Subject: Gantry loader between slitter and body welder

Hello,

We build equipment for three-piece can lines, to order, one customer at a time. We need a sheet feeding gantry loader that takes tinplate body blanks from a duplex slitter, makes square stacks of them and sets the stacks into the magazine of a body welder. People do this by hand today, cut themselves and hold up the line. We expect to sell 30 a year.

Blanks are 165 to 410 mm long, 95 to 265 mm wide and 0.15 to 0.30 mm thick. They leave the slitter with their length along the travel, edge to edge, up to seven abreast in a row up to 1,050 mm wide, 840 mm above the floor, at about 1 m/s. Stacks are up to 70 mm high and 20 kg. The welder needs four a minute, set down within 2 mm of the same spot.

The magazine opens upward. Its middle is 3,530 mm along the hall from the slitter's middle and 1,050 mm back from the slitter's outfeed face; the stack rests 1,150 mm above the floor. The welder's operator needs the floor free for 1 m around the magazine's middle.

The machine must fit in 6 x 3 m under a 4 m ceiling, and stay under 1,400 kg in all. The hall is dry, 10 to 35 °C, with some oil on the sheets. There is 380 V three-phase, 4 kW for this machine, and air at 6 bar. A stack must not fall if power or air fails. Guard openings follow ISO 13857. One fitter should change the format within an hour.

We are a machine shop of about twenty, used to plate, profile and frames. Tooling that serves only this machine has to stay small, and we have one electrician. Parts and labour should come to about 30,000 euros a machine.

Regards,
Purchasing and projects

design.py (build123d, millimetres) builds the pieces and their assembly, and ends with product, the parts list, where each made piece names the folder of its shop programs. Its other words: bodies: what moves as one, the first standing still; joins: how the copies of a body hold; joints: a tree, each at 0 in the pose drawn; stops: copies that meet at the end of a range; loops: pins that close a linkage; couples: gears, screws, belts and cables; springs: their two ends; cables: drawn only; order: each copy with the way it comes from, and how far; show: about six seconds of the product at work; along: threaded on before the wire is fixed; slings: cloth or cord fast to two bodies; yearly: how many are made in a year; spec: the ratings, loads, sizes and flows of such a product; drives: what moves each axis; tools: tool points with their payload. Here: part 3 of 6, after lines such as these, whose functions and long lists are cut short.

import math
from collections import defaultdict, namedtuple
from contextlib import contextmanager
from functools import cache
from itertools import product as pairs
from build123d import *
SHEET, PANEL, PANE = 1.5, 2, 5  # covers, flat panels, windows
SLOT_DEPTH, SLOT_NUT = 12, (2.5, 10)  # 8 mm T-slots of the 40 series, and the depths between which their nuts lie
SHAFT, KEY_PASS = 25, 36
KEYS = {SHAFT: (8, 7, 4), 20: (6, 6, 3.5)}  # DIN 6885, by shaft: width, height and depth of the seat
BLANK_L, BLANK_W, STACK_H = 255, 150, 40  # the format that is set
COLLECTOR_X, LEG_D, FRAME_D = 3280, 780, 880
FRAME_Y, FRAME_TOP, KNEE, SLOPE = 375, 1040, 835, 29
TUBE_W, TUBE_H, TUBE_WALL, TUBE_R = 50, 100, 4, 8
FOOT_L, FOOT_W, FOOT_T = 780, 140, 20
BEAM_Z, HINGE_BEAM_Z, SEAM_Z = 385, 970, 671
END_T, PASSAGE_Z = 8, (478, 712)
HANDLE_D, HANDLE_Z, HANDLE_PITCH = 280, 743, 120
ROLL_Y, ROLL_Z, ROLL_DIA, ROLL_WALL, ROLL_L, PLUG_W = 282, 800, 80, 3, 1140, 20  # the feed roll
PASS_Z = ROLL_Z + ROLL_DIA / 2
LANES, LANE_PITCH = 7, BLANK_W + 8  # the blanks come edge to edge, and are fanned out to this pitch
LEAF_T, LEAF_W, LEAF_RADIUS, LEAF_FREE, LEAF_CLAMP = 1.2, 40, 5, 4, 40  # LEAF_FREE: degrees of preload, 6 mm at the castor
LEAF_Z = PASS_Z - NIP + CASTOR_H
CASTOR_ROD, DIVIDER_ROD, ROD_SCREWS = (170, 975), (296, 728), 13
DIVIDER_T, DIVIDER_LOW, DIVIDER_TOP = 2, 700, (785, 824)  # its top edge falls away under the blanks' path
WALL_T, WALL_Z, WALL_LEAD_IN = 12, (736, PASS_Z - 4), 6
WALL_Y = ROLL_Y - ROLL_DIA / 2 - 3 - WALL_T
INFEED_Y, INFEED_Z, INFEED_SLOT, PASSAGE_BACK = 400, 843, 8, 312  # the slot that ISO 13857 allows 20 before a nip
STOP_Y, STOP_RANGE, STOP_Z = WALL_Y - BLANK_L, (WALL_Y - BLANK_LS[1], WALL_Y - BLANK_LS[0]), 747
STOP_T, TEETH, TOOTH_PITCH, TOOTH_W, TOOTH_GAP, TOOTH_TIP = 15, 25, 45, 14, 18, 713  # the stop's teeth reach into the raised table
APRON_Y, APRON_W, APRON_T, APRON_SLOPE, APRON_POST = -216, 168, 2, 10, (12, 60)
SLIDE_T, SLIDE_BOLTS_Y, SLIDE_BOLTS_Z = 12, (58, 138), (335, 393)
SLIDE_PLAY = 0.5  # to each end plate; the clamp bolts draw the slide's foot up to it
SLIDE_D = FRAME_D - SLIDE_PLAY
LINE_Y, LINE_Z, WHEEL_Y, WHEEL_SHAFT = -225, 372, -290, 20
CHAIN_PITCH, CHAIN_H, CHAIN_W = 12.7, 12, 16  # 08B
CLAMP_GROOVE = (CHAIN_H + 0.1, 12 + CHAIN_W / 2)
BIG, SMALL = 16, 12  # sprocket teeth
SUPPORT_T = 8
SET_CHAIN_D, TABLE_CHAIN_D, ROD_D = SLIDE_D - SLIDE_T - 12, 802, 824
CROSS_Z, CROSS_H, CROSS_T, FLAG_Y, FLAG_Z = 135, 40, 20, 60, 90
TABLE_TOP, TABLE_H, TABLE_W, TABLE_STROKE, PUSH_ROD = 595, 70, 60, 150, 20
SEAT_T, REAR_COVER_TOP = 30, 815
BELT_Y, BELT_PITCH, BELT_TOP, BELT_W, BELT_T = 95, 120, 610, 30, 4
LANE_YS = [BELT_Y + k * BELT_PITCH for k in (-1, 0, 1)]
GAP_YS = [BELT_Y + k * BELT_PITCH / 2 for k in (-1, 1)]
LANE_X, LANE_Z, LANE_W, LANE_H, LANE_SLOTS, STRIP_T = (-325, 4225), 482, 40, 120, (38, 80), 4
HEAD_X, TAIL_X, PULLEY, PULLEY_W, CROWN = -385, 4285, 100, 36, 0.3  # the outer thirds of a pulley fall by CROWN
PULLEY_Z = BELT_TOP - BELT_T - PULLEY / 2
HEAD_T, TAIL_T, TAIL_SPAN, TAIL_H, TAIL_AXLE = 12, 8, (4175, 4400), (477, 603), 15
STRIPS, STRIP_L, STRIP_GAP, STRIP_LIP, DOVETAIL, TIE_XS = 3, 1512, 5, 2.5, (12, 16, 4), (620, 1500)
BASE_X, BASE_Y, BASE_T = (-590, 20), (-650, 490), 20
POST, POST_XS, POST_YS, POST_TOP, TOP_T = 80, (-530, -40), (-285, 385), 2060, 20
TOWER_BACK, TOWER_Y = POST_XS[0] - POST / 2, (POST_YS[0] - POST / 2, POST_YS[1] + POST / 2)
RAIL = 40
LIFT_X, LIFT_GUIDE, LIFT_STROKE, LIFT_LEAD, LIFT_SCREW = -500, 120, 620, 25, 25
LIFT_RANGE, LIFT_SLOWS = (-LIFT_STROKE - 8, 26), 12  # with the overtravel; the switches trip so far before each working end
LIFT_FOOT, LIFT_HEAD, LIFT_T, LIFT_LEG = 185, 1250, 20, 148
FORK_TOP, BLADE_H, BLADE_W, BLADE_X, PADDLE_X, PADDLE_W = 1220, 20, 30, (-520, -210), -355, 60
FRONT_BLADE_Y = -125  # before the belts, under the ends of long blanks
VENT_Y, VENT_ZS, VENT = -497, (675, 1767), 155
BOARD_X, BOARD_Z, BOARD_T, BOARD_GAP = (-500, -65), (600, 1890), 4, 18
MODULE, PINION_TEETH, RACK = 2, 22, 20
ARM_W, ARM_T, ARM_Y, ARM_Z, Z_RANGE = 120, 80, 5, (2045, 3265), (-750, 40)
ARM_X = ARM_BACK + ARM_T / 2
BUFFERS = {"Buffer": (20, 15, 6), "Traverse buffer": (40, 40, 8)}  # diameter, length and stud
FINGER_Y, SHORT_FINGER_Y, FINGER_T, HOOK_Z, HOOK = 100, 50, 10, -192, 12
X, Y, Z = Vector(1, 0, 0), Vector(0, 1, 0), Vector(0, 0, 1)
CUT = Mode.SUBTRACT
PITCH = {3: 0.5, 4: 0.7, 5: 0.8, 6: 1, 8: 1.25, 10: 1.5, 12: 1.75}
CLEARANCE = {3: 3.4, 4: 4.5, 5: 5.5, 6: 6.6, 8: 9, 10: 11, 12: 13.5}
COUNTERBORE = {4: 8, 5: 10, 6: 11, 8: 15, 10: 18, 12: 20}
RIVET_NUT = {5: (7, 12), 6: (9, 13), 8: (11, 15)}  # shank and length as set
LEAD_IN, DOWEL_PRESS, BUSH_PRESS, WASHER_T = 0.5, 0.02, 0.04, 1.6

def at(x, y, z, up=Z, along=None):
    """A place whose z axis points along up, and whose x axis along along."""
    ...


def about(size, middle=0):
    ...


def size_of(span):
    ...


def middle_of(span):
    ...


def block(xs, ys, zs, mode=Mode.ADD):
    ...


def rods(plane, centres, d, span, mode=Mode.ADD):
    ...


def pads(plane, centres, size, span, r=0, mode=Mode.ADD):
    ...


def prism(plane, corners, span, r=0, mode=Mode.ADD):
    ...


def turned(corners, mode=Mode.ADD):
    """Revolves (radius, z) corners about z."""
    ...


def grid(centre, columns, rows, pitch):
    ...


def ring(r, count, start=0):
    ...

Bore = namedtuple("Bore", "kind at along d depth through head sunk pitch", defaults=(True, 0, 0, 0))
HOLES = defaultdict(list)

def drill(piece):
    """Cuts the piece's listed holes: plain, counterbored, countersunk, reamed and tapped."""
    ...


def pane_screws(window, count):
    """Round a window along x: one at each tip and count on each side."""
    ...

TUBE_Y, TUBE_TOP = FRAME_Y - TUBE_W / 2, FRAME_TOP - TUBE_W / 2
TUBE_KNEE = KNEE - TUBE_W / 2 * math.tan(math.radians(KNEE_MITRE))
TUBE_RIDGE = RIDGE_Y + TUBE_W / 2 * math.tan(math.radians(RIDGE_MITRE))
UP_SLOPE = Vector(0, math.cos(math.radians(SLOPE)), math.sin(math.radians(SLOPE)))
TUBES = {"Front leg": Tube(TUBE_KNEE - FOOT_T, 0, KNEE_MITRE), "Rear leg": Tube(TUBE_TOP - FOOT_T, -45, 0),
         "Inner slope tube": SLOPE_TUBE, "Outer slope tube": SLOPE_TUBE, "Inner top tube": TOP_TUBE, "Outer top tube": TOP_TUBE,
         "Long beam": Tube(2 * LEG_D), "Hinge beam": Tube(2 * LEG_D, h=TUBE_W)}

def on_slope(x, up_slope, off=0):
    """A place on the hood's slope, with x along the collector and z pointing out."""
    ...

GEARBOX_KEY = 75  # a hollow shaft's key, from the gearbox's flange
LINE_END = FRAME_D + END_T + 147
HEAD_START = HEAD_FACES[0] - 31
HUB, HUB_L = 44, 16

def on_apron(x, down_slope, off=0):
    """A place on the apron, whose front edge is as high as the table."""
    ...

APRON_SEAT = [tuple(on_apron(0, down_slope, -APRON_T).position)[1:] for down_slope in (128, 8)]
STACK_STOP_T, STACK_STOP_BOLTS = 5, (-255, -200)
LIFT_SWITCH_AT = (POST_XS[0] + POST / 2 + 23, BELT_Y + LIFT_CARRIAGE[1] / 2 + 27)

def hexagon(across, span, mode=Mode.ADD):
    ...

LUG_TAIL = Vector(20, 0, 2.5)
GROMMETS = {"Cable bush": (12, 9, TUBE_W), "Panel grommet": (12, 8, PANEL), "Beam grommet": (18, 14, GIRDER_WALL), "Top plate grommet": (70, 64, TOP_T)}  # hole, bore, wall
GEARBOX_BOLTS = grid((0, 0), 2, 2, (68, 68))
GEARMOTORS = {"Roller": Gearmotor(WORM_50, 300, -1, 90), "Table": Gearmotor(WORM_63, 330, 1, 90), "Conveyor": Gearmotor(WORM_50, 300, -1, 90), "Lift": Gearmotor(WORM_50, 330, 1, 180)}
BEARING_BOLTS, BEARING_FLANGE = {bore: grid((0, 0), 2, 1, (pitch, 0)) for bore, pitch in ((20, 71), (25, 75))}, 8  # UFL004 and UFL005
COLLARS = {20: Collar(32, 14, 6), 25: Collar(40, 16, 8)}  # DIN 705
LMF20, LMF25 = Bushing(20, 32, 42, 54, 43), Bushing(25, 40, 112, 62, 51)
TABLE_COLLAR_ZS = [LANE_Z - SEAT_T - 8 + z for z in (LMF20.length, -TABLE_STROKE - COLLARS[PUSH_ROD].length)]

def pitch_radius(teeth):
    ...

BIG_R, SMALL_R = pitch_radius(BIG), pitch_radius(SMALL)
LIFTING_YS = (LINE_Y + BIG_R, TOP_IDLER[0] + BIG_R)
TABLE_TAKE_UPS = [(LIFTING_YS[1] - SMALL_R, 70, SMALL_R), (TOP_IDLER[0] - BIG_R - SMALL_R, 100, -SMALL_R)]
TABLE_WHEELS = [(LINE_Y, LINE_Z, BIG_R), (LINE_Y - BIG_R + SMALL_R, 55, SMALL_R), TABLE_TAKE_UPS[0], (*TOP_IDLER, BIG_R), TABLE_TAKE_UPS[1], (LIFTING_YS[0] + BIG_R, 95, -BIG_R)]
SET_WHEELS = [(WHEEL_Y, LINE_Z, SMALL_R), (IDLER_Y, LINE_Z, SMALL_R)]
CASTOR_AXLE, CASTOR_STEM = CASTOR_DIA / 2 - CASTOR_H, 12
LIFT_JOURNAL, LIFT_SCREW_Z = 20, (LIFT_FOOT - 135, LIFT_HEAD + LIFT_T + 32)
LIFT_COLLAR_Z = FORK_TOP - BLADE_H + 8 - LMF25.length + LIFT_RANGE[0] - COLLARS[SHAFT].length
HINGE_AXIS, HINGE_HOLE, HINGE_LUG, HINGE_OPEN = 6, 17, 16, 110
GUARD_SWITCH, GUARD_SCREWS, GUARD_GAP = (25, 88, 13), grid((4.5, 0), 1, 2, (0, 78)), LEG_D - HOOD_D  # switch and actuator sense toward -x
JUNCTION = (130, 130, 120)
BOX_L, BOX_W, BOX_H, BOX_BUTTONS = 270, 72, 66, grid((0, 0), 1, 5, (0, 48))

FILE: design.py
def make_vent():
    """Louvred filter grille, with its fan behind the wall at z = 0."""
    with BuildPart() as part:
        pads(Plane.XY, [(0, 0)], (VENT, VENT + 10), (0, 10), 5)
        pads(Plane.XY, [(0, 0)], (124, 124), (-40, 0), 2)
        pads(Plane.XY, grid((0, 7), 1, 11, (0, 12)), (128, 6), (3, 10), mode=CUT)
        pads(Plane.XY, [(0, -69)], (128, 10), (7, 10), mode=CUT)
        drill("Vent")
    return part.part


def make_plug_socket():
    """Size 10B bulkhead housing with its locking lever; x runs upward."""
    with BuildPart() as part:
        pads(Plane.XY, [(0, 0)], (93, 44), (0, 4), 3)
        pads(Plane.XY, [(0, 0)], (73, 43), (4, 28), 4)
        pads(Plane.XY, grid((0, 0), 1, 2, (0, 47)), (46, 4), (12, 42), 1)
        pads(Plane.XY, [(0, 0)], (64, 34), (-18, 0), 2)
        drill("Plug socket")
    return part.part


def make_plug_hood():
    """With its gland pointing down."""
    with BuildPart() as part:
        prism(Plane.XZ, [(-36.5, 28), (36.5, 28), (36.5, 72), (24, 88), (-36.5, 88)], about(43), 3)
        rods(Plane.YZ, [(0, 66)], 28, (-64, -36.5))
    return part.part


LEAD_PLUGS = {"Mains plug": (60, 150), "Interlock plug": (28, 76)}  # across the grip, and length


def make_lead_plug(piece):
    """Along z from its cord grip, with a six-sided body."""
    across, length = LEAD_PLUGS[piece]
    with BuildPart() as part:
        turned([(0, 0), (0.33 * across, 0), (0.44 * across, 0.25 * length), (0.44 * across, length), (0.4 * across, length), (0.4 * across, 0.78 * length), (0, 0.78 * length)])
        hexagon(across, (0.25 * length, 0.72 * length))
    return part.part


def make_slitter_socket():
    """Round panel socket, its shoulder on z = 0."""
    with BuildPart() as part:
        turned([(0, -16), (12.5, -16), (12.5, 0), (11.5, 0), (11.5, 24), (9.5, 24), (9.5, 10), (0, 10)])
        hexagon(30, (0, 6))
    return part.part


def make_beacon_foot():
    """Wall foot, pole and base of the signal tower; x = 0 is its pole, y = 0 the wall."""
    with BuildPart() as part:
        block(about(60), (-4, 0), (-10, 10))
        block(about(24), (-41, -4), (-10, 6))
        rods(Plane.XZ, [(0, -14)], 36, (-52, -30))
        rods(Plane.XY, [(0, -41)], 18, (-4, 50))
        rods(Plane.XY, [(0, -41)], 52, (50, 105))
        drill("Beacon foot")
    return part.part


def make_beacon_lamp():
    with BuildPart() as part:
        turned([(0, 0), (26, 0), (26, 8), (24.5, 9), (24.5, 60), (22, 65), (0, 65)])
    return part.part


def make_hat_rail():
    """EN 60715 top-hat rail, 35 x 7.5."""
    half = [(13.5, 0), (13.5, 6.5), (17.5, 6.5), (17.5, 7.5), (12.5, 7.5), (12.5, 1)]
    with BuildPart() as part:
        prism(Plane.YZ, half + [(-y, z) for y, z in half[::-1]], about(size_of(BOARD_X) - 30))
        drill("Hat rail")
    return part.part


def rail_device(size):
    """Stepped housing whose foot clips round the top-hat rail."""
    width, height, depth = size
    with BuildPart() as part:
        block(about(width), about(height), (2, 0.7 * depth))
        block(about(width), about(height / 2), (0.7 * depth, depth))
        block(about(width), about(29), (2, 7.5), CUT)
        block(about(width), about(35), (6.5, 7.5), CUT)
    return part.part


def wall_device(piece, size):
    """A drive on its heat sink, with a screw lug at each end."""
    width, height, depth = size
    with BuildPart() as part:
        block(about(width), about(height + 30), (0, 4))
        block(about(width), about(height), (4, depth))
        pads(Plane.XY, grid((0, 0), 5, 1, (width / 6, 0)), (width / 12, height), (8, 40), mode=CUT)
        pads(Plane.XY, [(0, height / 4)], (0.7 * width, 30), (depth - 2, depth), mode=CUT)
        pads(Plane.XY, [(0, -height / 4)], (0.6 * width, 50), (depth, depth + 12), 2)
        drill(piece)
    return part.part


def make_wiring_duct():
    length = size_of(BOARD_X) - 30
    with BuildPart() as part:
        block(about(length), about(40), (0, 60))
        block(about(length), about(36), (2, 60), CUT)
        pads(Plane.XY, grid((0, 0), 19, 1, (20, 0)), (11, 40), (12, 60), mode=CUT)
        drill("Wiring duct")
    return part.part


def make_transformer():
    with BuildPart() as part:
        block(about(130), about(200), (0, 4))
        block(about(60), about(210), (4, 190))
        pads(Plane.XY, grid((0, 0), 1, 3, (0, 72)), (100, 66), (40, 155), 14)
        block(about(40), about(150), (190, 212))
        drill("Transformer")
    return part.part


def make_blank_stack():
    with BuildPart() as part:
        Box(BLANK_W, BLANK_L, STACK_H, align=(Align.CENTER, Align.CENTER, Align.MIN))
    return part.part


# ---------------------------------------------------------------- where each copy stands, how it is fastened, and in which order it goes in

PLACES, WHERE, BODIES = defaultdict(list), {}, defaultdict(list, frame=[])
JOINS, JOINTS, COUPLES, STOPS, ORDER = [], [], [], [], []
# Screws on the beam, carriage, arm, gripper, lift and drives, and all set screws, go in with medium threadlocker.
STANDARD = {"Clinch nut M5": "CLINCH M5", "Earth stud M6x16": "STUD M6x16", "Washer M6": "ISO7089 M6", "Washer M8": "ISO7089 M8"}  # catalogue parts, by piece
BENCH, RIDING, ONWARD = [ORDER], ["frame"], [()]
Screw = namedtuple("Screw", "name standard d length")
cap = lambda d, length: Screw(f"Cap screw M{d}x{length}", "ISO4762", d, length)
button = lambda d, length: Screw(f"Button screw M{d}x{length}", "ISO7380", d, length)
flush = lambda d, length: Screw(f"Countersunk screw M{d}x{length}", "ISO10642", d, length)
hex_bolt = lambda d, length: Screw(f"Bolt M{d}x{length}", "ISO4017", d, length)
grub = lambda d, length: Screw(f"Set screw M{d}x{length}", "ISO4026", d, length)


def copy_of(piece, place, body=None):
    PLACES[piece].append(place)
    copy = f"{piece}-{len(PLACES[piece])}"
    WHERE[copy] = place
    BODIES[body or RIDING[-1]].append(copy)
    return copy


def step(copies, way=Z, travel=60):
    moves = {"path": [list(move) for move in (way * travel, *ONWARD[-1])]} if ONWARD[-1] else {"from": list(way), "travel": travel}
    BENCH[-1].append({"put": list(copies), **moves})


def put(piece, place, way=Z, travel=60, body=None):
    copy = copy_of(piece, place, body)
    step([copy], way, travel)
    return copy


def put_unit(parts, place, way=Z, travel=60):
    """The (piece, body) parts of one bought unit."""
    copies = [copy_of(piece, place, body) for piece, body in parts]
    step(copies, way, travel)
    return copies


def thread_in(piece, place):
    copy = copy_of(piece, place)
    BENCH[-1].append({"put": [copy], "in_place": "threaded"})
    return copy


@contextmanager
def riding(body):
    RIDING.append(body)
    yield
    RIDING.pop()


@contextmanager
def led_in(*moves):
    """For places that are reached round a corner: the further moves, outward."""
    ONWARD.append(moves)
    yield
    ONWARD.pop()


@contextmanager
def aside(name, way=Z, travel=60):
    """What is built on the bench and then put in as one."""
    BENCH.append([])
    with led_in():
        yield
    steps = BENCH.pop()
    BENCH[-1].append({"group": name, "steps": steps})
    step(["@" + name], way, travel)


def spots(place, points, z=0):
    return [(place * Pos(u, v, z)).position for u, v in points]


def up_of(place):
    return place.z_axis.direction


def hole(copy, kind, point, way, d, depth, **more):
    """Lists a hole that enters the copy at point, from the side toward way; reamed holes and seats (H7) get a lead-in there."""
    if kind in ("ream", "seat"):
        more["head"] = d + 2 * LEAD_IN
    local = WHERE[copy].inverse() * at(*point, up=-way)
    entry = Bore(kind, tuple(round(v, 3) + 0 for v in local.position), tuple(round(v, 6) + 0 for v in up_of(local)), d, round(depth, 3), **more)
    far_end = Vector(entry.at) + Vector(entry.along) * depth
    listed = HOLES[copy.rpartition("-")[0]]
    if not any(other == entry or other.through and not entry.head and other.d == d and (Vector(other.at) - far_end).length < 0.01 for other in listed):
        listed.append(entry)


def tap(copy, point, way, d, engaged=0, wall=0, pitch=0):
    pitch = pitch or PITCH[d]
    hole(copy, "tap", point, way, d, wall or math.ceil(engaged + 1.5 * pitch), through=bool(wall), pitch=pitch)


def bolt(screw, points, way, through, into=None, wall=0, gap=0, sunk=0, nuts=True, wide=None, washer=False):
    """Screws that come from way and pass through (copy, thickness) layers, None where a slot is, into a tapped copy, or else into nuts.
    wall: the tap goes through so much; gap: air before the thread; sunk: a counterbore's depth; wide: a layer with room to expand."""
    STANDARD[screw.name] = f"{screw.standard} M{screw.d}x{screw.length}"
    points, grip = [Vector(p) for p in points], sum(t for _, t in through)
    head = COUNTERBORE[screw.d] if sunk else 2.24 * screw.d if screw.standard == "ISO10642" else 0
    seat = sunk - WASHER_T * washer
    for point in points:
        passed = 0
        for copy, thickness in through:
            if copy:
                hole(copy, "plain", point - way * passed, way, CLEARANCE[screw.d] + (1 if copy == wide else 0), thickness, **({} if passed else dict(head=head, sunk=sunk)))
            passed += thickness
        if into:
            tap(into, point - way * (grip + gap), way, screw.d, screw.length + seat - grip - gap, wall)
    with led_in(*[move for move in ONWARD[-1] if move.dot(way) >= 0]):
        if washer:
            step([copy_of(f"Washer M{screw.d}", at(*p, up=way)) for p in points], way, 10)
        step([copy_of(screw.name, at(*(p - way * seat), up=way)) for p in points], way, screw.length + sunk + 2)
    if nuts and not into:
        put_nuts(screw.d, [p - way * grip for p in points], -way, screw.length - grip + 2)


def put_nuts(d, points, way, travel):
    STANDARD[f"Nut M{d}"] = f"ISO4032 M{d}"
    step([copy_of(f"Nut M{d}", at(*p, up=way)) for p in points], way, travel)


def rivet_nut(tube, point, way, d):
    """In a frame tube's wall, which is too thin to tap; all are set while the frame stands bare."""
    hole(tube, "plain", point, way, RIVET_NUT[d][0], TUBE_WALL)
    nut = copy_of(f"Rivet nut M{d}", at(*point, up=way), "frame")
    JOINS.append([nut, tube, "crimp"])
    ORDER.insert(BARE_FRAME, {"put": [nut], "from": list(way), "travel": 20})


def bolt_to_tube(screw, points, way, layer, tube, sunk=0):
    for point in points:
        rivet_nut(tube, Vector(point) - way * layer[1], way, screw.d)
    bolt(screw, points, way, [layer], sunk=sunk, nuts=False)


OPEN_ENDS = {}


def open_end(profile, way, travel):
    """The step at which all of a profile's slot nuts are slid in, while its end is still open."""
    step([], way, travel)
    OPEN_ENDS[profile] = BENCH[-1][-1]["put"], way


def bolt_to_slot(screw, points, way, layer, profile, **more):
    nuts, along = OPEN_ENDS[profile]
    nuts += [copy_of(f"Slot nut M{screw.d}", at(*(Vector(point) - way * layer[1]), up=way, along=along), "frame") for point in points]
    bolt(screw, points, way, [layer], nuts=False, **more)


def set_screw(hub, z, bore, outer, screw=grub(6, 10), angle=90):
    """Through a hub's wall onto its shaft."""
    place = WHERE[hub] * Rot(0, 0, angle)
    way = place.x_axis.direction
    STANDARD[screw.name] = f"{screw.standard} M{screw.d}x{screw.length}"
    tap(hub, (place * Pos(outer / 2, 0, z)).position, way, screw.d, wall=(outer - bore) / 2 + 1)
    put(screw.name, at(*(place * Pos(bore / 2 + screw.length, 0, z)).position, up=way), way, outer / 2, body_of(hub))


def body_of(copy):
    return next(body for body, copies in BODIES.items() if copy in copies)


def key(place, length, d=SHAFT):
    return put(f"Key {KEYS[d][0]}x{KEYS[d][1]}x{length}", place, place.x_axis.direction, 10)


def dowel(d, length, point, way, holder, depth, through=False):
    """Pressed depth deep into the holder's face at point."""
    STANDARD[f"Dowel {d}x{length}"] = f"ISO2338 {d}x{length}"
    hole(holder, "ream", point, way, d - DOWEL_PRESS, depth + (0 if through else 2), through=through)
    pin = put(f"Dowel {d}x{length}", at(*(Vector(point) - way * depth), up=way), way, depth + 2)
    JOINS.append([pin, holder, "press"])
    return pin


def switch(holder, point, way, wall, proud=0, piece="Proximity switch"):
    """An M12 sensor screwed through a wall from way, set to its gap and locked; its face stands proud of the wall's far side."""
    tap(holder, point, way, 12, wall=wall, pitch=1)
    sensor = put(piece, at(*(Vector(point) - way * (wall + proud)), up=way), way, wall + proud + 2)
    if wall + proud > 35:
        put("Sensor nut", at(*(Vector(point) - way * wall), up=-way), -way, proud + 1)
    else:
        put("Sensor nut", at(*point, up=way), way, 52 - wall - proud)
    return sensor


def earth(holder, place, t, by):
    """An earth lead's own lug on bare metal at place, by a "stud", a "bolt" or a screw in a "tapped" hole; gives the corners by which the lead comes to it."""
    way = up_of(place)
    if by == "stud":
        hole(holder, "plain", place.position, way, 6, t)
        with led_in():
            JOINS.append([put("Earth stud M6x16", place * Pos(0, 0, -t), -way, 18), holder, "press"])
    put("Cable lug", place, way, 18)
    if by == "stud":
        put_nuts(6, [place.position + way], way, 18)
    elif by == "bolt":
        bolt(cap(6, 12), [place.position + way], way, [(None, 1), (holder, t)])
    else:
        bolt(button(6, 8), [place.position + way], way, [(None, 1)], holder, t)
    return [(place * Pos(LUG_TAIL + out)).position for out in ((45, 0, 15), (20, 0, 0), (0, 0, 0))]


def buffer(piece, holder, point, way):
    stud = BUFFERS[piece][2]
    tap(holder, point, way, stud, stud)
    return put(piece, at(*point, up=way), way, 10)


def pin_rack(piece, place, carrier, way, pins, wall=0):
    """A rack goes onto two dowels, which take the drive's force; pins lie on its seat."""
    for point in pins:
        dowel(6, 30, point, way, carrier, wall or 12, bool(wall))
    toothed = put(piece, place, way)
    for point in pins:
        hole(toothed, "ream", point, -way, 6, RACK)
    return toothed


def joint(name, kind, on, point, axis, **more):
    JOINTS.append({"name": name, "type": kind, "on": on, "moves": name, "at": list(point), "axis": list(axis), **more})


def weld(*copies):
    JOINS.extend([copies[0], other, "weld"] for other in copies[1:])


def fit_bearing(size, place, plate, wall, body):
    way = up_of(place)
    housing, insert = put_unit([(f"Flange bearing {size}", "frame"), (f"Bearing insert {size}", body)], place, way, 70)
    bolt(cap(8, min(BEARING_FLANGE + wall, 25)), spots(place, BEARING_BOLTS[size], BEARING_FLANGE), way, [(housing, BEARING_FLANGE)], plate, wall)
    set_screw(insert, 25, size, size + 10, grub(5, 6))


def fit_collar(place, bore, way, travel):
    collar = put(f"Set collar {bore}", place, way, travel)
    outer, length, screw = COLLARS[bore]
    set_screw(collar, length / 2, bore, outer, grub(screw, screw))
    return collar


def fit_gearmotor(name, place, plate, wall, body, bore=SHAFT, sunk=0):
    way = up_of(place)
    with led_in():
        case, hollow = put_unit([(f"{name} gearmotor", "frame"), (f"{name} hollow shaft", body)], place, way, 150)
        worm = GEARMOTORS[name].worm
        set_screw(hollow, worm.middle + worm.thick / 2 + 8.5, bore, 40, grub(6, 8))
    bolt(cap(8, wall - sunk + 12), spots(place, GEARBOX_BOLTS, -wall), -way, [(plate, wall)], case, sunk=sunk)
    return [case, hollow]


def fit_gland(wall, point, way, *onward, t=SHEET):
    """Through a sheet, from its outer face at point."""
    hole(wall, "plain", point, way, 25.5, t)
    put("Gland", at(*point, up=way), way, 12)
    with led_in(*onward):
        put("Gland nut", at(*(Vector(point) - way * t), up=-way), -way, 50)


def fit_cable_bush(tube, place):
    """Right through a frame tube, from below; place lies on its top."""
    way = up_of(place)
    for depth, side in ((0, way), (TUBE_W, -way)):
        hole(tube, "plain", place.position - way * depth, side, GROMMETS["Cable bush"][0], TUBE_WALL)
    JOINS.append([put("Cable bush", place * Pos(0, 0, -TUBE_W), -way, TUBE_W + 2), tube, "press"])


def fit_grommet(piece, plate, point, way):
    hole_d, _, wall = GROMMETS[piece]
    hole(plate, "plain", point, way, hole_d, wall)
    JOINS.append([put(piece, at(*point, up=-way), way, wall + 2), plate, "press"])


def fit_junction_box(place, carrier, wall):
    box = put("Junction box", place, up_of(place))
    bolt(button(6, 10), spots(place, grid((0, 0), 1, 2, (0, JUNCTION[1] + 20)), 4), up_of(place), [(box, 4)], carrier, wall)
    return place


def fit_pane(piece, window, count, place, wall, thickness, outside=False):
    """place lies on the wall's outer face."""
    way = up_of(place)
    glass = put(piece, place * Pos(0, 0, 0 if outside else -thickness - PANE), way if outside else -way, 10)
    layers = [(wall, thickness), (glass, PANE)]
    bolt(button(4, 12), spots(place, pane_screws(window, count), PANE * outside), way, layers[::-1] if outside else layers, wide=glass)


def fit_handle(place, wall):
    handle = put("Handle", place, up_of(place))
    bolt(button(6, 20), spots(place, grid((0, 0), 2, 1, (HANDLE_PITCH + 2, 0)), 12), up_of(place), [(handle, 12), (wall, SHEET)])


def fit_hinges(name, places, door, frame=None, opens=HINGE_OPEN, holds_by="hand"):
    """Onto the door, while it lies on the bench; gives the frame's leaves with their screw holes."""
    way, leaves = up_of(places[0]), []
    for place in places:
        fixed, moving = put_unit([("Hinge frame leaf", "frame"), ("Hinge door leaf", name)], place, way)
        bolt(button(5, 12), spots(place, grid((0, HINGE_HOLE), 2, 1, (40, 0)), 3), way, [(moving, 3), (door, SHEET)])
        leaves.append((fixed, spots(place, grid((0, -HINGE_HOLE), 2, 1, (40, 0)), 3)))
    joint(name, "hinge", "frame", (places[0] * Pos(0, 0, HINGE_AXIS)).position, places[0].x_axis.direction, range=[0, opens], holds_by=holds_by)
    if frame:
        STOPS.append({"joint": name, "at": opens, "between": [moving, frame]})
    return leaves


def leg_x(side, d):
    return COLLECTOR_X + side * d


SIDES = {-1: "Inner", 1: "Outer"}
LIFT_Y, LEG_BOLTS = BELT_Y, grid((0, 0), 2, 1, (70, 0))
PICK_X, PICK_TRAVERSE, PICK_ARM = ARM_X, WALL_Y - BLANK_L / 2 - ARM_Y, FORK_TOP - ARM_Z[0] - HOOK_Z

# 1. The tower's frame is screwed together lying down, and stood up.
with aside("tower frame", Z, 100):
    base = put("Base plate", Pos(middle_of(BASE_X), middle_of(BASE_Y), 0))
    POSTS = {}
    for name, (x, y) in zip(("Cabinet post", "Corner post", "Latch post", "Hinge post"), pairs(POST_XS, POST_YS)):
        POSTS[name] = put(name, Pos(x, y, BASE_T))
        bolt(cap(10, 35), spots(Pos(x, y, 0), grid((0, 0), 2, 2, (36, 36))), -Z, [(base, BASE_T)], POSTS[name], sunk=11)
        open_end(POSTS[name], Z, POST_TOP)
    LEGS = [put("Lift leg", Pos(LIFT_X, LIFT_Y + s * LIFT_LEG, BASE_T)) for s in (-1, 1)]
    for leg in LEGS:
        bolt(cap(10, 20), spots(WHERE[leg], LEG_BOLTS, -BASE_T), -Z, [(base, BASE_T)], leg, sunk=11)
cabinet_post, corner_post, latch_post, hinge_post = POSTS.values()

# 2. The lift is built on its foot plate and set between the posts.
with aside("lift", X, 700):
    foot = put("Lift foot plate", Pos(LIFT_X, LIFT_Y, LIFT_FOOT))
    deck, fork_z, BLADE_BOLTS = LIFT_FOOT + LIFT_T, FORK_TOP - BLADE_H, (BLADE_X[0] + 14, BLADE_X[0] + 58)
    for s in (-1, 1):
        guide_shaft = put("Guide shaft", Pos(LIFT_X, LIFT_Y + s * LIFT_GUIDE, deck))
        bolt(cap(10, 30), [(LIFT_X, LIFT_Y + s * LIFT_GUIDE, LIFT_FOOT)], -Z, [(foot, LIFT_T)], guide_shaft, sunk=11)
        put("Stop tube", WHERE[guide_shaft], Z, LIFT_HEAD - deck + 10)
        lift_collar = fit_collar(Pos(LIFT_X, LIFT_Y + s * LIFT_GUIDE, LIFT_COLLAR_Z), SHAFT, Z, 820)
    fit_bearing(LIFT_JOURNAL, at(LIFT_X, LIFT_Y, deck, along=Y), foot, LIFT_T, "lift screw")
    ball_screw = put("Ball screw", Pos(LIFT_X, LIFT_Y, LIFT_SCREW_Z[0]), Z, 200, "lift screw")
    with riding("lift screw"):
        key(Pos(LIFT_X, LIFT_Y, LIFT_FOOT - GEARBOX_KEY), 40, LIFT_JOURNAL)
    LIFT_DRIVE = fit_gearmotor("Lift", at(LIFT_X, LIFT_Y, LIFT_FOOT, up=-Z), foot, LIFT_T, "lift screw", LIFT_JOURNAL, 7)
    with riding("lift"), aside("fork", Z, 230):
        fork = put("Lift carriage", Pos(LIFT_X, LIFT_Y, fork_z - LIFT_T))
        for s in (-1, 1):
            place = Pos(LIFT_X, LIFT_Y + s * LIFT_GUIDE, fork_z)
            hole(fork, "seat", place.position, Z, LMF25.body, LIFT_T)
            bushing = put("Ball bushing 25", place, Z, 110)
            bolt(cap(5, 20), spots(place, ring(LMF25.circle / 2, 4, 45), 8), Z, [(bushing, 8)], fork, LIFT_T)
        place = Pos(LIFT_X, LIFT_Y, fork_z)
        hole(fork, "seat", place.position, Z, 47, LIFT_T)
        ball_nut = put("Ball nut", place)
        bolt(cap(6, 25), spots(place, ring(30, 4, 45), 12), Z, [(ball_nut, 12)], fork, LIFT_T)
        for y in GAP_YS + [FRONT_BLADE_Y]:
            blade = put("Lift blade", Pos(0, y, fork_z))
            bolt(cap(8, 25), [(x, y, FORK_TOP) for x in BLADE_BOLTS], Z, [(blade, BLADE_H)], fork, LIFT_T, sunk=9)
    for s in (-1, 1):
        top_collar = fit_collar(Pos(LIFT_X, LIFT_Y + s * LIFT_GUIDE, fork_z + 8 + LIFT_RANGE[1]), SHAFT, Z, 60)  # against the head plate
    lift_head = put("Lift head plate", Pos(LIFT_X, LIFT_Y, LIFT_HEAD))
    for s, guide_shaft in ((-1, "Guide shaft-1"), (1, "Guide shaft-2")):
        bolt(cap(10, 40), [(LIFT_X, LIFT_Y + s * LIFT_GUIDE, LIFT_HEAD + LIFT_T)], Z, [(lift_head, LIFT_T)], guide_shaft)
    fit_bearing(LIFT_JOURNAL, at(LIFT_X, LIFT_Y, LIFT_HEAD + LIFT_T, along=Y), lift_head, LIFT_T, "lift screw")
for leg in LEGS:
    bolt(cap(10, 35), spots(WHERE[leg], LEG_BOLTS, deck - BASE_T), Z, [(foot, LIFT_T)], leg)
CROSS_RAILS = []
for name, x, z, posts in (("Front cross rail", -RAIL / 2, LANE_Z - RAIL / 2, (latch_post, hinge_post)), ("Rear cross rail", TOWER_BACK + RAIL / 2, LIFT_HEAD + LIFT_T + RAIL / 2, (cabinet_post, corner_post))):
    place = at(x, POST_YS[0] + POST / 2, z, up=Y)
    if CROSS_RAILS:
        CROSS_RAILS.append(put(name, place))
    else:
        with aside(name.lower()):
            CROSS_RAILS.append(put(name, place))
            open_end(CROSS_RAILS[0], Y, size_of(POST_YS))
    for way, y, carrier in zip((-Y, Y), TOWER_Y, posts):
        bolt(cap(8, 90), [(x, y, z)], way, [(carrier, POST)], CROSS_RAILS[-1], sunk=SLOT_DEPTH)
front_rail, rear_rail = CROSS_RAILS
bolt(cap(8, 55), [(TOWER_BACK + RAIL / 2, LIFT_Y + d, LIFT_HEAD + LIFT_T + RAIL) for d in (-80, 80)], Z, [(rear_rail, RAIL)], lift_head, LIFT_T, washer=True)
for s, y, carrier in zip((1, -1), POST_YS, (latch_post, hinge_post)):
    rail_z = LANE_Z - RAIL / 2
    plate = put("Joining plate", at(0, y + s * POST / 2, rail_z, along=X, up=s * Z), X)
    bolt_to_slot(cap(6, 16), [(6, y + d, rail_z + z) for d, z in grid((0, 0), 2, 2, (40, 48))], X, (plate, 6), carrier)
    bolt_to_slot(cap(6, 16), [(6, y + s * d, rail_z) for d in (82, 106)], X, (plate, 6), front_rail)
LIFT_SWITCHES = []
for z in (fork_z - LIFT_T - LIFT_STROKE + LIFT_SLOWS, fork_z - LIFT_SLOWS):
    with aside(f"lift switch at {z}", X, 100):
        angle = put("Switch angle", Pos(0, 0, z))
        LIFT_SWITCHES.append(switch(angle, (*LIFT_SWITCH_AT, z), Y, 4, 20))
    bolt_to_slot(button(5, 12), [(POST_XS[0] + POST / 2 + 4, POST_YS[1] - 20, z + d) for d in (-12, 12)], X, (angle, 4), corner_post)
STOPS += [{"joint": "lift", "at": end, "between": [bushing, collar]} for end, collar in zip(LIFT_RANGE, (lift_collar, top_collar))]
joint("lift", "slide", "frame", (LIFT_X, LIFT_Y + LIFT_GUIDE, fork_z), Z, range=list(LIFT_RANGE))
joint("lift screw", "hinge", "frame", (LIFT_X, LIFT_Y, deck), Z)
COUPLES.append({"follows": "lift screw", "drive": "lift", "ratio": -360 / LIFT_LEAD, "between": [ball_screw, ball_nut], "unit": True})

# 3. The collector's frame is welded in a jig (MAG) and painted.
FRAME = {}
with aside("collector frame", Z, 100):
    for s, side in SIDES.items():
        x = leg_x(s, middle_of((LEG_D, FRAME_D)))
        sole = put("Foot plate", Pos(x, 0, 0))
        front = put("Front leg", at(x, -TUBE_Y, FOOT_T, up=X, along=Z))
        rear = put("Rear leg", at(x, TUBE_Y, TUBE_TOP, up=X, along=-Z))
        slope = put(f"{side} slope tube", at(x, -TUBE_Y, TUBE_KNEE, up=X, along=UP_SLOPE))
        top = put(f"{side} top tube", at(x, TUBE_RIDGE, TUBE_TOP, up=X, along=Y))
        weld(sole, front, rear), weld(slope, front, top), weld(top, rear)
        FRAME[s] = dict(front=front, rear=rear, slope=slope, top=top)
    for piece, y, z, legs in (("Long beam", -TUBE_Y, BEAM_Z, "front"), ("Long beam", TUBE_Y, BEAM_Z, "rear"), ("Hinge beam", TUBE_Y, HINGE_BEAM_Z, "rear")):
        cross_beam = put(piece, Pos(leg_x(-1, LEG_D), y, z), Y if y > 0 else -Y)
        hole(cross_beam, "plain", (COLLECTOR_X, y, z - TUBES[piece].h / 2), -Z, 6.6, TUBE_WALL)  # vent
        weld(cross_beam, FRAME[-1][legs], FRAME[1][legs])
    support = put("Shaft support", Pos(COLLECTOR_X, 0, 0), Y)
    weld(support, "Long beam-1")
hinge_beam, BARE_FRAME = cross_beam, len(ORDER)
STATION = on_slope(leg_x(-1, middle_of((LEG_D, FRAME_D))), 45 + BOX_L / 2)
HOOD_SWITCH = Pos(leg_x(1, LEG_D + GUARD_SWITCH[0] / 2), 200, FRAME_TOP)
STATION_LEAD = STATION * Pos(0, -100, 0)  # in front of the stop bar's travel
fit_cable_bush(FRAME[-1]["slope"], STATION_LEAD)
HOOD_SWITCH_LEAD = HOOD_SWITCH * Pos(4.5, 0, 0)
fit_cable_bush(FRAME[1]["top"], HOOD_SWITCH_LEAD)

# 4. Shafts, seats and slides are dressed on the bench and held in the frame until the end plates take them.
# Each lane has a sprung castor on the roll. It is skewed on its stem, so that it steers its blank out to the pocket's middle on the way to the stop.
CASTORS, RODS = {}, {}
with led_in(X * 2000), aside("castors", -Z, 20):
    RODS[CASTOR_ROD] = put("Divider rod", at(leg_x(-1, FRAME_D), *CASTOR_ROD, up=X))
    for k in range(-(LANES // 2), LANES // 2 + 1):
        x, name = COLLECTOR_X + k * BLANK_W, f"castor {len(CASTORS) + 1}"
        place = Pos(x, ROLL_Y, LEAF_Z) * Rot(0, 0, math.degrees(math.atan2(k * (LANE_PITCH - BLANK_W), ROLL_Y - STOP_Y)))
        with aside(name, X, leg_x(1, FRAME_D) - x + 30):
            clamp = put("Leaf clamp", Pos(x, *CASTOR_ROD))
            hole(clamp, "ream", (x + LEAF_W / 2, *CASTOR_ROD), X, SHAFT, LEAF_W)
            leaf = put("Castor leaf", Pos(x, 0, 0))
            bolt(button(5, 8), spots(WHERE[clamp], grid((0, 13), 2, 1, (22, 0)), LEAF_CLAMP / 2 + LEAF_T), Z, [(leaf, LEAF_T)], clamp)
            hole(leaf, "plain", place.position, -Z, CLEARANCE[8], LEAF_T)
            CASTORS[name] = put_unit([("Castor fork", "frame"), ("Castor wheel", name)], place, -Z, 20)[1]
            put("Washer M8", place * Pos(0, 0, LEAF_T), Z, 14)
            put_nuts(8, [place.position + Z * (LEAF_T + WASHER_T)], Z, 14)
        set_screw(clamp, 0, SHAFT, LEAF_CLAMP, grub(8, 8), -90)
        joint(name, "hinge", "frame", (place * Pos(0, 0, CASTOR_AXLE)).position, place.x_axis.direction)

along_roll = lambda x, s=1: at(x, ROLL_Y, ROLL_Z, up=s * X, along=-Y)
with riding("feed roll"), led_in(X * 2000), aside("feed roll", -Z, 10):
    put("Lower roller shaft", along_roll(leg_x(-1, FRAME_D - 1)))
    with aside("roll", -X, 1500):
        roll = put("Roll tube", along_roll(COLLECTOR_X))
        ROLL_PLUGS = [put("Roll plug", along_roll(leg_x(s, ROLL_L / 2 - PLUG_W), s), s * X) for s in SIDES]
        weld(roll, *ROLL_PLUGS)  # TIG
    for plug in ROLL_PLUGS:
        hole(plug, "ream", spots(WHERE[plug], [(0, 0)], PLUG_W + HUB_L)[0], up_of(WHERE[plug]), SHAFT, PLUG_W + HUB_L)
        set_screw(plug, PLUG_W + HUB_L / 2, SHAFT, HUB)
joint("feed roll", "hinge", "frame", (COLLECTOR_X, ROLL_Y, ROLL_Z), X)
COUPLES += [{"follows": name, "drive": "feed roll", "between": [wheel, roll], "friction": True} for name, wheel in CASTORS.items()]

with aside("dividers", X, 2000):
    RODS[DIVIDER_ROD] = put("Divider rod", at(leg_x(-1, FRAME_D), *DIVIDER_ROD, up=X))
    for x, _ in grid((COLLECTOR_X, 0), LANES + 1, 1, (LANE_PITCH, 0)):
        with aside(f"divider at {x:.0f}", X, leg_x(1, FRAME_D) - x + 30):
            divider = put("Divider", Pos(x - DIVIDER_T / 2, 0, 0))
            hub = put("Divider hub", at(x + DIVIDER_T / 2, *DIVIDER_ROD, up=X), X)
            bolt(button(5, 12), spots(WHERE[hub], grid((0, 0), 1, 2, (0, 40)), -DIVIDER_T), -X, [(divider, DIVIDER_T)], hub, 20)
        set_screw(hub, 10, SHAFT, 55, grub(6, 16), 0)

back_wall = put("Back wall", Pos(COLLECTOR_X, WALL_Y, WALL_Z[0]), X, 2000)

SPROCKETS = {}
fit_bearing(SHAFT, at(COLLECTOR_X + SUPPORT_T / 2, LINE_Y, LINE_Z, up=X, along=Z), support, SUPPORT_T, "line shaft")
with riding("line shaft"):
    put("Line shaft", at(COLLECTOR_X - LINE_END, LINE_Y, LINE_Z, up=X), X, 2100)
    for s in SIDES:
        place = at(leg_x(s, TABLE_CHAIN_D), LINE_Y, LINE_Z, up=s * X, along=Y)
        key(place, 18)
        SPROCKETS["table", s] = put("Table sprocket", place, s * X, 260)
        set_screw(SPROCKETS["table", s], 15.5, SHAFT, SHAFT + 14, grub(6, 10))
joint("line shaft", "hinge", "frame", (COLLECTOR_X, LINE_Y, LINE_Z), X)
with riding("handwheel"):
    put("Handwheel shaft", at(leg_x(-1, FRAME_D + END_T - 1), WHEEL_Y, LINE_Z, up=X), X, 2000)
    for s in SIDES:
        SPROCKETS["stop", s] = put("Setting sprocket", at(leg_x(s, SET_CHAIN_D), WHEEL_Y, LINE_Z, up=s * X, along=s * Y), s * X, 100)
        with led_in(Z * 60):
            set_screw(SPROCKETS["stop", s], 15.5, WHEEL_SHAFT, WHEEL_SHAFT + 14, grub(6, 10))
joint("handwheel", "hinge", "frame", (COLLECTOR_X, WHEEL_Y, LINE_Z), X)

SEATS, CROSS_BARS, APRON_POSTS, seat_z = {}, {}, {}, LANE_Z - SEAT_T
for s, side in SIDES.items():
    with aside(f"{side.lower()} seat", s * X, 150):
        SEATS[s] = put("Conveyor seat", at(leg_x(s, FRAME_D), BELT_Y, seat_z, along=-s * X))
        for y in GAP_YS:
            place = at(leg_x(s, ROD_D), y, seat_z, up=-Z)
            hole(SEATS[s], "seat", place.position, -Z, LMF20.body, SEAT_T)
            bushing = put("Ball bushing 20", place, -Z, 40)
            bolt(cap(5, 20), spots(place, ring(LMF20.circle / 2, 4, 45), 8), -Z, [(bushing, 8)], SEATS[s])
        with riding("table"):
            push_rods = [put("Push rod", Pos(leg_x(s, ROD_D), y, CROSS_Z + CROSS_H), -Z, 120) for y in GAP_YS]
            table_collars = [fit_collar(Pos(leg_x(s, ROD_D), GAP_YS[1], z), PUSH_ROD, way, 130) for z, way in zip(TABLE_COLLAR_ZS, (Z, -Z))]
            put("Upper table tube", WHERE[table_collars[0]] * Pos(0, 0, COLLARS[PUSH_ROD].length))
            put("Lower table tube", WHERE[push_rods[1]], -Z, 130)
            cross_bar = CROSS_BARS[s] = put("Cross bar", Pos(leg_x(s, ROD_D), 0, CROSS_Z), -Z)
            for y, push_rod in zip(GAP_YS, push_rods):
                bolt(cap(8, 55), [(leg_x(s, ROD_D), y, CROSS_Z)], -Z, [(cross_bar, CROSS_H)], push_rod)
            APRON_POSTS[s] = put("Apron post", Pos(leg_x(s, ROD_D), 0, 0))
            bolt(cap(6, 55), [(leg_x(s, ROD_D), APRON_SEAT[0][0] - k * APRON_POST[1] / 4, CROSS_Z) for k in (1, 3)], -Z, [(cross_bar, CROSS_H)], APRON_POSTS[s])
            if s > 0:
                dowel(12, 70, (leg_x(s, ROD_D) + CROSS_T / 2, FLAG_Y, FLAG_Z), X, cross_bar, CROSS_T, True)  # the switches' flag
STOPS += [{"joint": "table", "at": end, "between": [collar, bushing]} for end, collar in zip((0, TABLE_STROKE), table_collars)]
with riding("table"):
    apron = put("Apron", on_apron(COLLECTOR_X, 0), X, 2000)
    for s, upright in APRON_POSTS.items():
        bolt(button(5, 12), [on_apron(leg_x(s, ROD_D), d).position for d in (30, 105)], up_of(WHERE[apron]), [(apron, APRON_T)], upright)

SLIDES, CLAMPS = {}, {}
with riding("blank stop"):
    stop_bar = put("Stop bar", Pos(COLLECTOR_X, STOP_Y, STOP_Z), X, 2000)
    for s in SIDES:
        SLIDES[s] = put("Stop slide", Pos(leg_x(s, SLIDE_D - SLIDE_T / 2), STOP_Y, 0), s * X)
        bolt(flush(6, 25), [(leg_x(s, SLIDE_D), STOP_Y - STOP_T / 2, STOP_Z + z) for z in (30, 90)], s * X, [(SLIDES[s], SLIDE_T)], stop_bar)
joint("blank stop", "slide", "frame", (leg_x(1, FRAME_D + END_T / 2), STOP_Y + SLIDE_BOLTS_Y[0], SLIDE_BOLTS_Z[0]), Y, range=[y - STOP_Y for y in STOP_RANGE], holds_by=["Clamp plate-2", "Outer end plate-1"])

# 5. The end plates go on with their bearings, bushes and idlers; then the gearmotors and the infeed table.
END_PLATES, IDLERS, COLLECTOR_BOX_AT = {}, defaultdict(list), (265, 245)
for s, side in SIDES.items():
    inner, outer = leg_x(s, FRAME_D), leg_x(s, FRAME_D + END_T)
    with aside(f"{side.lower()} end", s * X, 200):
        plate = END_PLATES[s] = put(f"{side} end plate", Pos(min(inner, outer), 0, 0))
        if s > 0:
            weld(plate, put("End plate ledge", Pos(outer, 0, 0), X))
        fit_bearing(SHAFT, at(inner, ROLL_Y, ROLL_Z, up=-s * X, along=Z), plate, END_T, "feed roll")
        for y, bore in ((LINE_Y, SHAFT), (WHEEL_Y, WHEEL_SHAFT)):
            hole(plate, "seat", (inner, y, LINE_Z), -s * X, bore + 6, END_T)
            JOINS.append([put(f"Bronze bush {bore}", at(inner, y, LINE_Z, up=-s * X), -s * X, 12), plate, "press"])
        for kind, d, (y, z, r) in [("table", TABLE_CHAIN_D, wheel) for wheel in TABLE_WHEELS[1:]] + [("stop", SET_CHAIN_D, SET_WHEELS[1])]:
            name, length = f"{side.lower()} idler {len(IDLERS[s]) + 1}", FRAME_D - d + 10.2
            put("Long idler axle" if kind == "table" else "Short idler axle", at(inner, y, z, up=-s * X), -s * X)
            IDLERS[s].append((name, kind, put(f"Idler {BIG if abs(r) > 30 else SMALL}", at(leg_x(s, d), y, z, up=X), -s * X, 30, name), r))
            put("Wide washer", at(inner - s * length, y, z, up=-s * X), -s * X, 20)
            slotted = (y, z, r) in TABLE_TAKE_UPS + SET_WHEELS
            bolt(cap(8, 110 if kind == "table" else 55), [(outer, y, z)], s * X, [(None if slotted else plate, END_T), (None, length + 2)], washer=slotted)
            joint(name, "hinge", "frame", (leg_x(s, d), y, z), X)
        if s < 0:
            COLLECTOR_EARTH = earth(plate, at(outer, 160, 150, up=-X), END_T, "tapped")
            SLITTER_SOCKET = at(inner, FRAME_Y + 60, 367, up=X)
            hole(plate, "plain", SLITTER_SOCKET.position, X, 25.5, END_T)
            put("Slitter socket", SLITTER_SOCKET, X, 20)
            put("Gland nut", SLITTER_SOCKET * Pos(0, 0, -END_T) * Rot(180, 0, 0), -X, 12)
    for member, points in (("front", [(-340, z) for z in (55, 355, 652)]), ("rear", [(TUBE_Y, z) for z in (55, 355, 652, 930)]), ("top", [(80, TUBE_TOP)])):
        bolt_to_tube(button(8, 25), [(outer, y, z) for y, z in points], s * X, (plate, END_T), FRAME[s][member])
    for (y, z), tie in RODS.items():
        bolt(button(6, 20), [(outer, y + d, z) for d in about(ROD_SCREWS)], s * X, [(plate, END_T)], tie)
    bolt(flush(6, 20), [(outer, WALL_Y + WALL_T / 2, WALL_Z[0] + z) for z in (14, 80)], s * X, [(plate, END_T)], back_wall)
    bolt(button(8, 25), [(outer, BELT_Y + d, seat_z + 12) for d in (-95, -25, 25, 95)], s * X, [(plate, END_T)], SEATS[s])
    with riding("blank stop"):
        clamp = put("Clamp plate", Pos(outer + s * 2, STOP_Y + middle_of(SLIDE_BOLTS_Y), middle_of(SLIDE_BOLTS_Z)), s * X)
        bolt(hex_bolt(8, 22), [(outer + s * 4, STOP_Y + y, z) for y, z in pairs(SLIDE_BOLTS_Y, SLIDE_BOLTS_Z)], s * X, [(clamp, 4), (None, END_T)], SLIDES[s], SLIDE_T, gap=SLIDE_PLAY)
place = along_roll(leg_x(1, FRAME_D + END_T))
hole(END_PLATES[1], "plain", place.position, X, SHAFT + 5, END_T)
with riding("feed roll"):
    key(place * Pos(0, 0, GEARBOX_KEY), 40)
with led_in(-X * 120):
    ROLLER_DRIVE = fit_gearmotor("Roller", place, END_PLATES[1], END_T, "feed roll")
place = at(leg_x(-1, FRAME_D + END_T), LINE_Y, LINE_Z, up=-X, along=Y)
with riding("line shaft"):
    key(place * Pos(0, 0, GEARBOX_KEY), 40)
with led_in(X * 120):
    TABLE_DRIVE = fit_gearmotor("Table", place, END_PLATES[-1], END_T, "line shaft")
infeed_z = PASS_Z - 17
infeed_table = put("Infeed table", Pos(COLLECTOR_X, INFEED_Y, infeed_z), Y, 260)
for s in SIDES:
    bolt(button(6, 20), [(leg_x(s, FRAME_D + END_T), INFEED_Y + y, infeed_z + 7.5) for y in (25, 125)], s * X, [(END_PLATES[s], END_T)], infeed_table)
COUNTER = switch(infeed_table, (COLLECTOR_X, INFEED_Y + 40, infeed_z), -Z, 15)  # counts the middle lane's blanks

# 6. In each leg the two chains are threaded in, closed with their connecting links, pinned to their clamps and tensioned; outside go switches, handwheel and junction box.
for s in SIDES:
    inward = -s * X
    CHAINS = {"table": thread_in("Table chain", Pos(leg_x(s, TABLE_CHAIN_D), 0, 0)), "stop": thread_in("Setting chain", Pos(leg_x(s, SET_CHAIN_D), 0, 0))}
    for kind, body, carrier, wall, place in (
            *[("table", "table", CROSS_BARS[s], CROSS_T, at(leg_x(s, ROD_D - CROSS_T / 2), y, CROSS_Z + CROSS_H / 2, up=inward, along=e * s * Z)) for y, e in zip(LIFTING_YS[::-1], (-1, 1))],
            ("stop", "blank stop", SLIDES[s], SLIDE_T, at(leg_x(s, SLIDE_D - SLIDE_T), STOP_Y + middle_of(SLIDE_BOLTS_Y), LINE_Z - SMALL_R, up=inward, along=s * Y))):
        with riding(body), led_in(inward * 120):
            CLAMPS[kind] = put("Chain clamp", place, inward, 40)
            bolt(cap(5, 30), spots(place, grid((0, 0), 1, 2, (0, 28)), 26), inward, [(CLAMPS[kind], 26)], carrier, wall, sunk=5.5)
            for point in spots(place, grid((0, 22), 2, 1, (CHAIN_PITCH, 0)), CLAMP_GROOVE[1] - CHAIN_W / 2):
                dowel(4, 30, point, place.y_axis.direction, CLAMPS[kind], 37)
    if s < 0:
        for kind, follower, driver, teeth in (("table", "line shaft", "table", BIG), ("stop", "handwheel", "blank stop", SMALL)):
            COUPLES.append({"follows": follower, "drive": driver, "ratio": math.degrees(1 / pitch_radius(teeth)), "between": [CLAMPS[kind], SPROCKETS[kind, s]], "belt": CHAINS[kind]})
    for name, kind, idler, r in IDLERS[s]:
        COUPLES.append({"follows": name, "drive": "line shaft" if kind == "table" else "handwheel", "between": [SPROCKETS[kind, s], idler], "belt": CHAINS[kind], "crossed": r < 0})
joint("table", "slide", "frame", (leg_x(1, ROD_D), GAP_YS[0], seat_z), Z, range=[0, TABLE_STROKE])

outer = leg_x(1, FRAME_D + END_T)
TABLE_SWITCHES = []
for z in (FLAG_Z, FLAG_Z + TABLE_STROKE):
    holder = put("Switch plate", Pos(outer, FLAG_Y, z), X)
    bolt(button(5, 12), [(outer + 5, FLAG_Y + d, z) for d in (-36, 36)], X, [(holder, 5)], END_PLATES[1], END_T)
    TABLE_SWITCHES.append(switch(holder, (outer + 5, FLAG_Y, z), X, 5, 2))
set_screw(put("Handwheel", at(outer + 0.2, WHEEL_Y, LINE_Z, up=X), X, 60, "handwheel"), 10, WHEEL_SHAFT, 38)
COLLECTOR_BOX = fit_junction_box(at(leg_x(-1, FRAME_D + END_T), *COLLECTOR_BOX_AT, up=-X, along=Z), END_PLATES[-1], END_T)

# 7. Each lane gets its strips and tail, and is pushed through the collector into the tower.
LANE_COPIES, TAIL_PULLEYS, SPACERS, tie_z = {}, {}, {}, LANE_Z + LANE_SLOTS[0]
for side, piece in ((0, "Middle lane"), (-1, "Front lane"), (1, "Rear lane")):
    y = LANE_YS[side + 1]
    body = piece.split()[0].lower() + " tail pulley"
    with aside(piece.lower(), X, 4700):
        beam = put(piece, Pos(LANE_X[0], y, LANE_Z))
        open_end(beam, -X, 260)
        for x, _ in grid((middle_of(LANE_X), 0), STRIPS, 1, (STRIP_L + STRIP_GAP, 0)):
            strip = put("Wear strip", Pos(x, y, LANE_Z + LANE_H), X, LANE_X[1] - x + STRIP_L / 2 + 10)
            bolt(flush(4, 12), spots(WHERE[strip], [(0, 0)], STRIP_T), Z, [(strip, STRIP_T + DOVETAIL[2])], beam, 4)
        cheeks = [put("Tail plate", Pos(TAIL_X, y + s * (LANE_W + TAIL_T) / 2, PULLEY_Z), s * Y) for s in (-1, 1)]
        bolt(button(8, 65), [(TAIL_SPAN[0] + 28, y - LANE_W / 2 - TAIL_T, LANE_Z + z) for z in LANE_SLOTS], -Y, [(cheeks[0], TAIL_T), (beam, LANE_W), (cheeks[1], TAIL_T)])
        with aside(body, X, 180):
            axle = put("Tail axle", at(TAIL_X, y, PULLEY_Z, up=Y))
            TAIL_PULLEYS[side] = put("Tail pulley", at(TAIL_X, y, PULLEY_Z, up=Y), Y, 70, body)
            for s in (-1, 1):
                inner_ring, outer_ring = put_unit([("Tail bearing inner ring", "frame"), ("Tail bearing outer ring", body)], at(TAIL_X, y + s * (PULLEY_W / 2 - 9), PULLEY_Z, up=s * Y), s * Y, 40)
                JOINS += [[inner_ring, axle, "press"], [outer_ring, TAIL_PULLEYS[side], "press"]]
        for s, cheek in zip((-1, 1), cheeks):
            screw_y = y + s * (LANE_W / 2 + TAIL_T + 7.5)
            keeper = put("Tension block", at(TAIL_SPAN[1], screw_y, PULLEY_Z, up=s * Z), s * Y)
            bolt(button(5, 22), [(TAIL_SPAN[1] - 8, screw_y + s * 7.5, PULLEY_Z + z) for z in (-22, 22)], s * Y, [(keeper, 15)], cheek, TAIL_T)
            bolt(cap(6, 120), [(TAIL_SPAN[1], screw_y, PULLEY_Z)], X, [(keeper, 16), (None, TAIL_SPAN[1] - 16 - TAIL_X - TAIL_AXLE / 2)], axle, TAIL_AXLE)
    LANE_COPIES[side] = beam
    joint(body, "hinge", "frame", (TAIL_X, y, PULLEY_Z), Y)
    with led_in(X * 100):
        bolt(cap(8, 50), [(-RAIL / 2, y, LANE_Z - RAIL)], -Z, [(front_rail, RAIL)], beam, 10, washer=True)
    for s in SIDES:
        with led_in(-s * X * 100, -Z * 200):
            bolt(cap(8, 40), [(leg_x(s, ROD_D - 16), y, seat_z)], -Z, [(SEATS[s], SEAT_T)], beam, 10, washer=True)
    for s, x in zip((-1, 1), TIE_XS):
        if not side:
            SPACERS[s] = put("Lane spacer", at(x, BELT_Y + s * LANE_W / 2, tie_z, up=s * Y), Z, 120)
        if side in (0, s):  # the heads lie on the T-slots' floors
            way = (s if side else -s) * Y
            bolt(cap(4, 35), [Vector(x, y, tie_z) + way * (LANE_W / 2 - SLOT_DEPTH)], way, [(beam, LANE_W - 2 * SLOT_DEPTH)], SPACERS[s], gap=SLOT_DEPTH)
with riding("table"):
    for k, y in enumerate(GAP_YS):
        with led_in(X * 2000):
            table_bar = put("Table bar", Pos(COLLECTOR_X, y, TABLE_TOP - TABLE_H), Z, TABLE_H)
        for s, push_rod in ((-1, f"Push rod-{k + 1}"), (1, f"Push rod-{k + 3}")):
            bolt(cap(8, 80), [(leg_x(s, ROD_D), y, TABLE_TOP)], Z, [(table_bar, TABLE_H)], push_rod, sunk=9)

# 8. The conveyor's head, its belts, the stack stops, the squaring plates and the separator.
# The leading stack halts over the separator, which lifts it 9 off the belts. The plates square it while the belts back the rest of the row away by 100;
# it is set down again and runs on to the stops alone.
HEAD_PULLEYS = []
along_head = lambda y, s=1: at(HEAD_X, y, PULLEY_Z, up=s * Y, along=-Z)
with riding("conveyor"), aside("head shaft", Z, 120):
    put("Head shaft", along_head(HEAD_START))
    for y, s in ((LANE_YS[1], 1), (LANE_YS[0], 1), (LANE_YS[2], -1)):
        key(along_head(y), 28)
        HEAD_PULLEYS.append(put("Head pulley", along_head(y - s * PULLEY_W / 2, s), -s * Y, 240))
        set_screw(HEAD_PULLEYS[-1], PULLEY_W + HUB_L / 2, SHAFT, HUB)
joint("conveyor", "hinge", "frame", (HEAD_X, BELT_Y, PULLEY_Z), -Y)
for head, (side, tail) in zip(HEAD_PULLEYS, TAIL_PULLEYS.items()):
    COUPLES.append({"follows": body_of(tail), "drive": "conveyor", "between": [head, tail], "belt": thread_in("Belt", Pos(HEAD_X, LANE_YS[side + 1], PULLEY_Z))})  # spliced in place
for side, way in ((-1, Y), (0, -Y), (1, -Y)):
    face = Vector(0, LANE_YS[side + 1], LANE_Z + LANE_SLOTS[1]) + way * (LANE_W / 2)
    put("Stack stop", Pos(face + X * (PICK_X - BLANK_W / 2) + way * (STACK_STOP_T / 2)), Z, 160)
    with led_in(X * 120):
        bolt_to_slot(hex_bolt(6, 16), [face + X * x + way * STACK_STOP_T for x in STACK_STOP_BOLTS], way, (None, STACK_STOP_T), LANE_COPIES[side])
SQUARING = {}
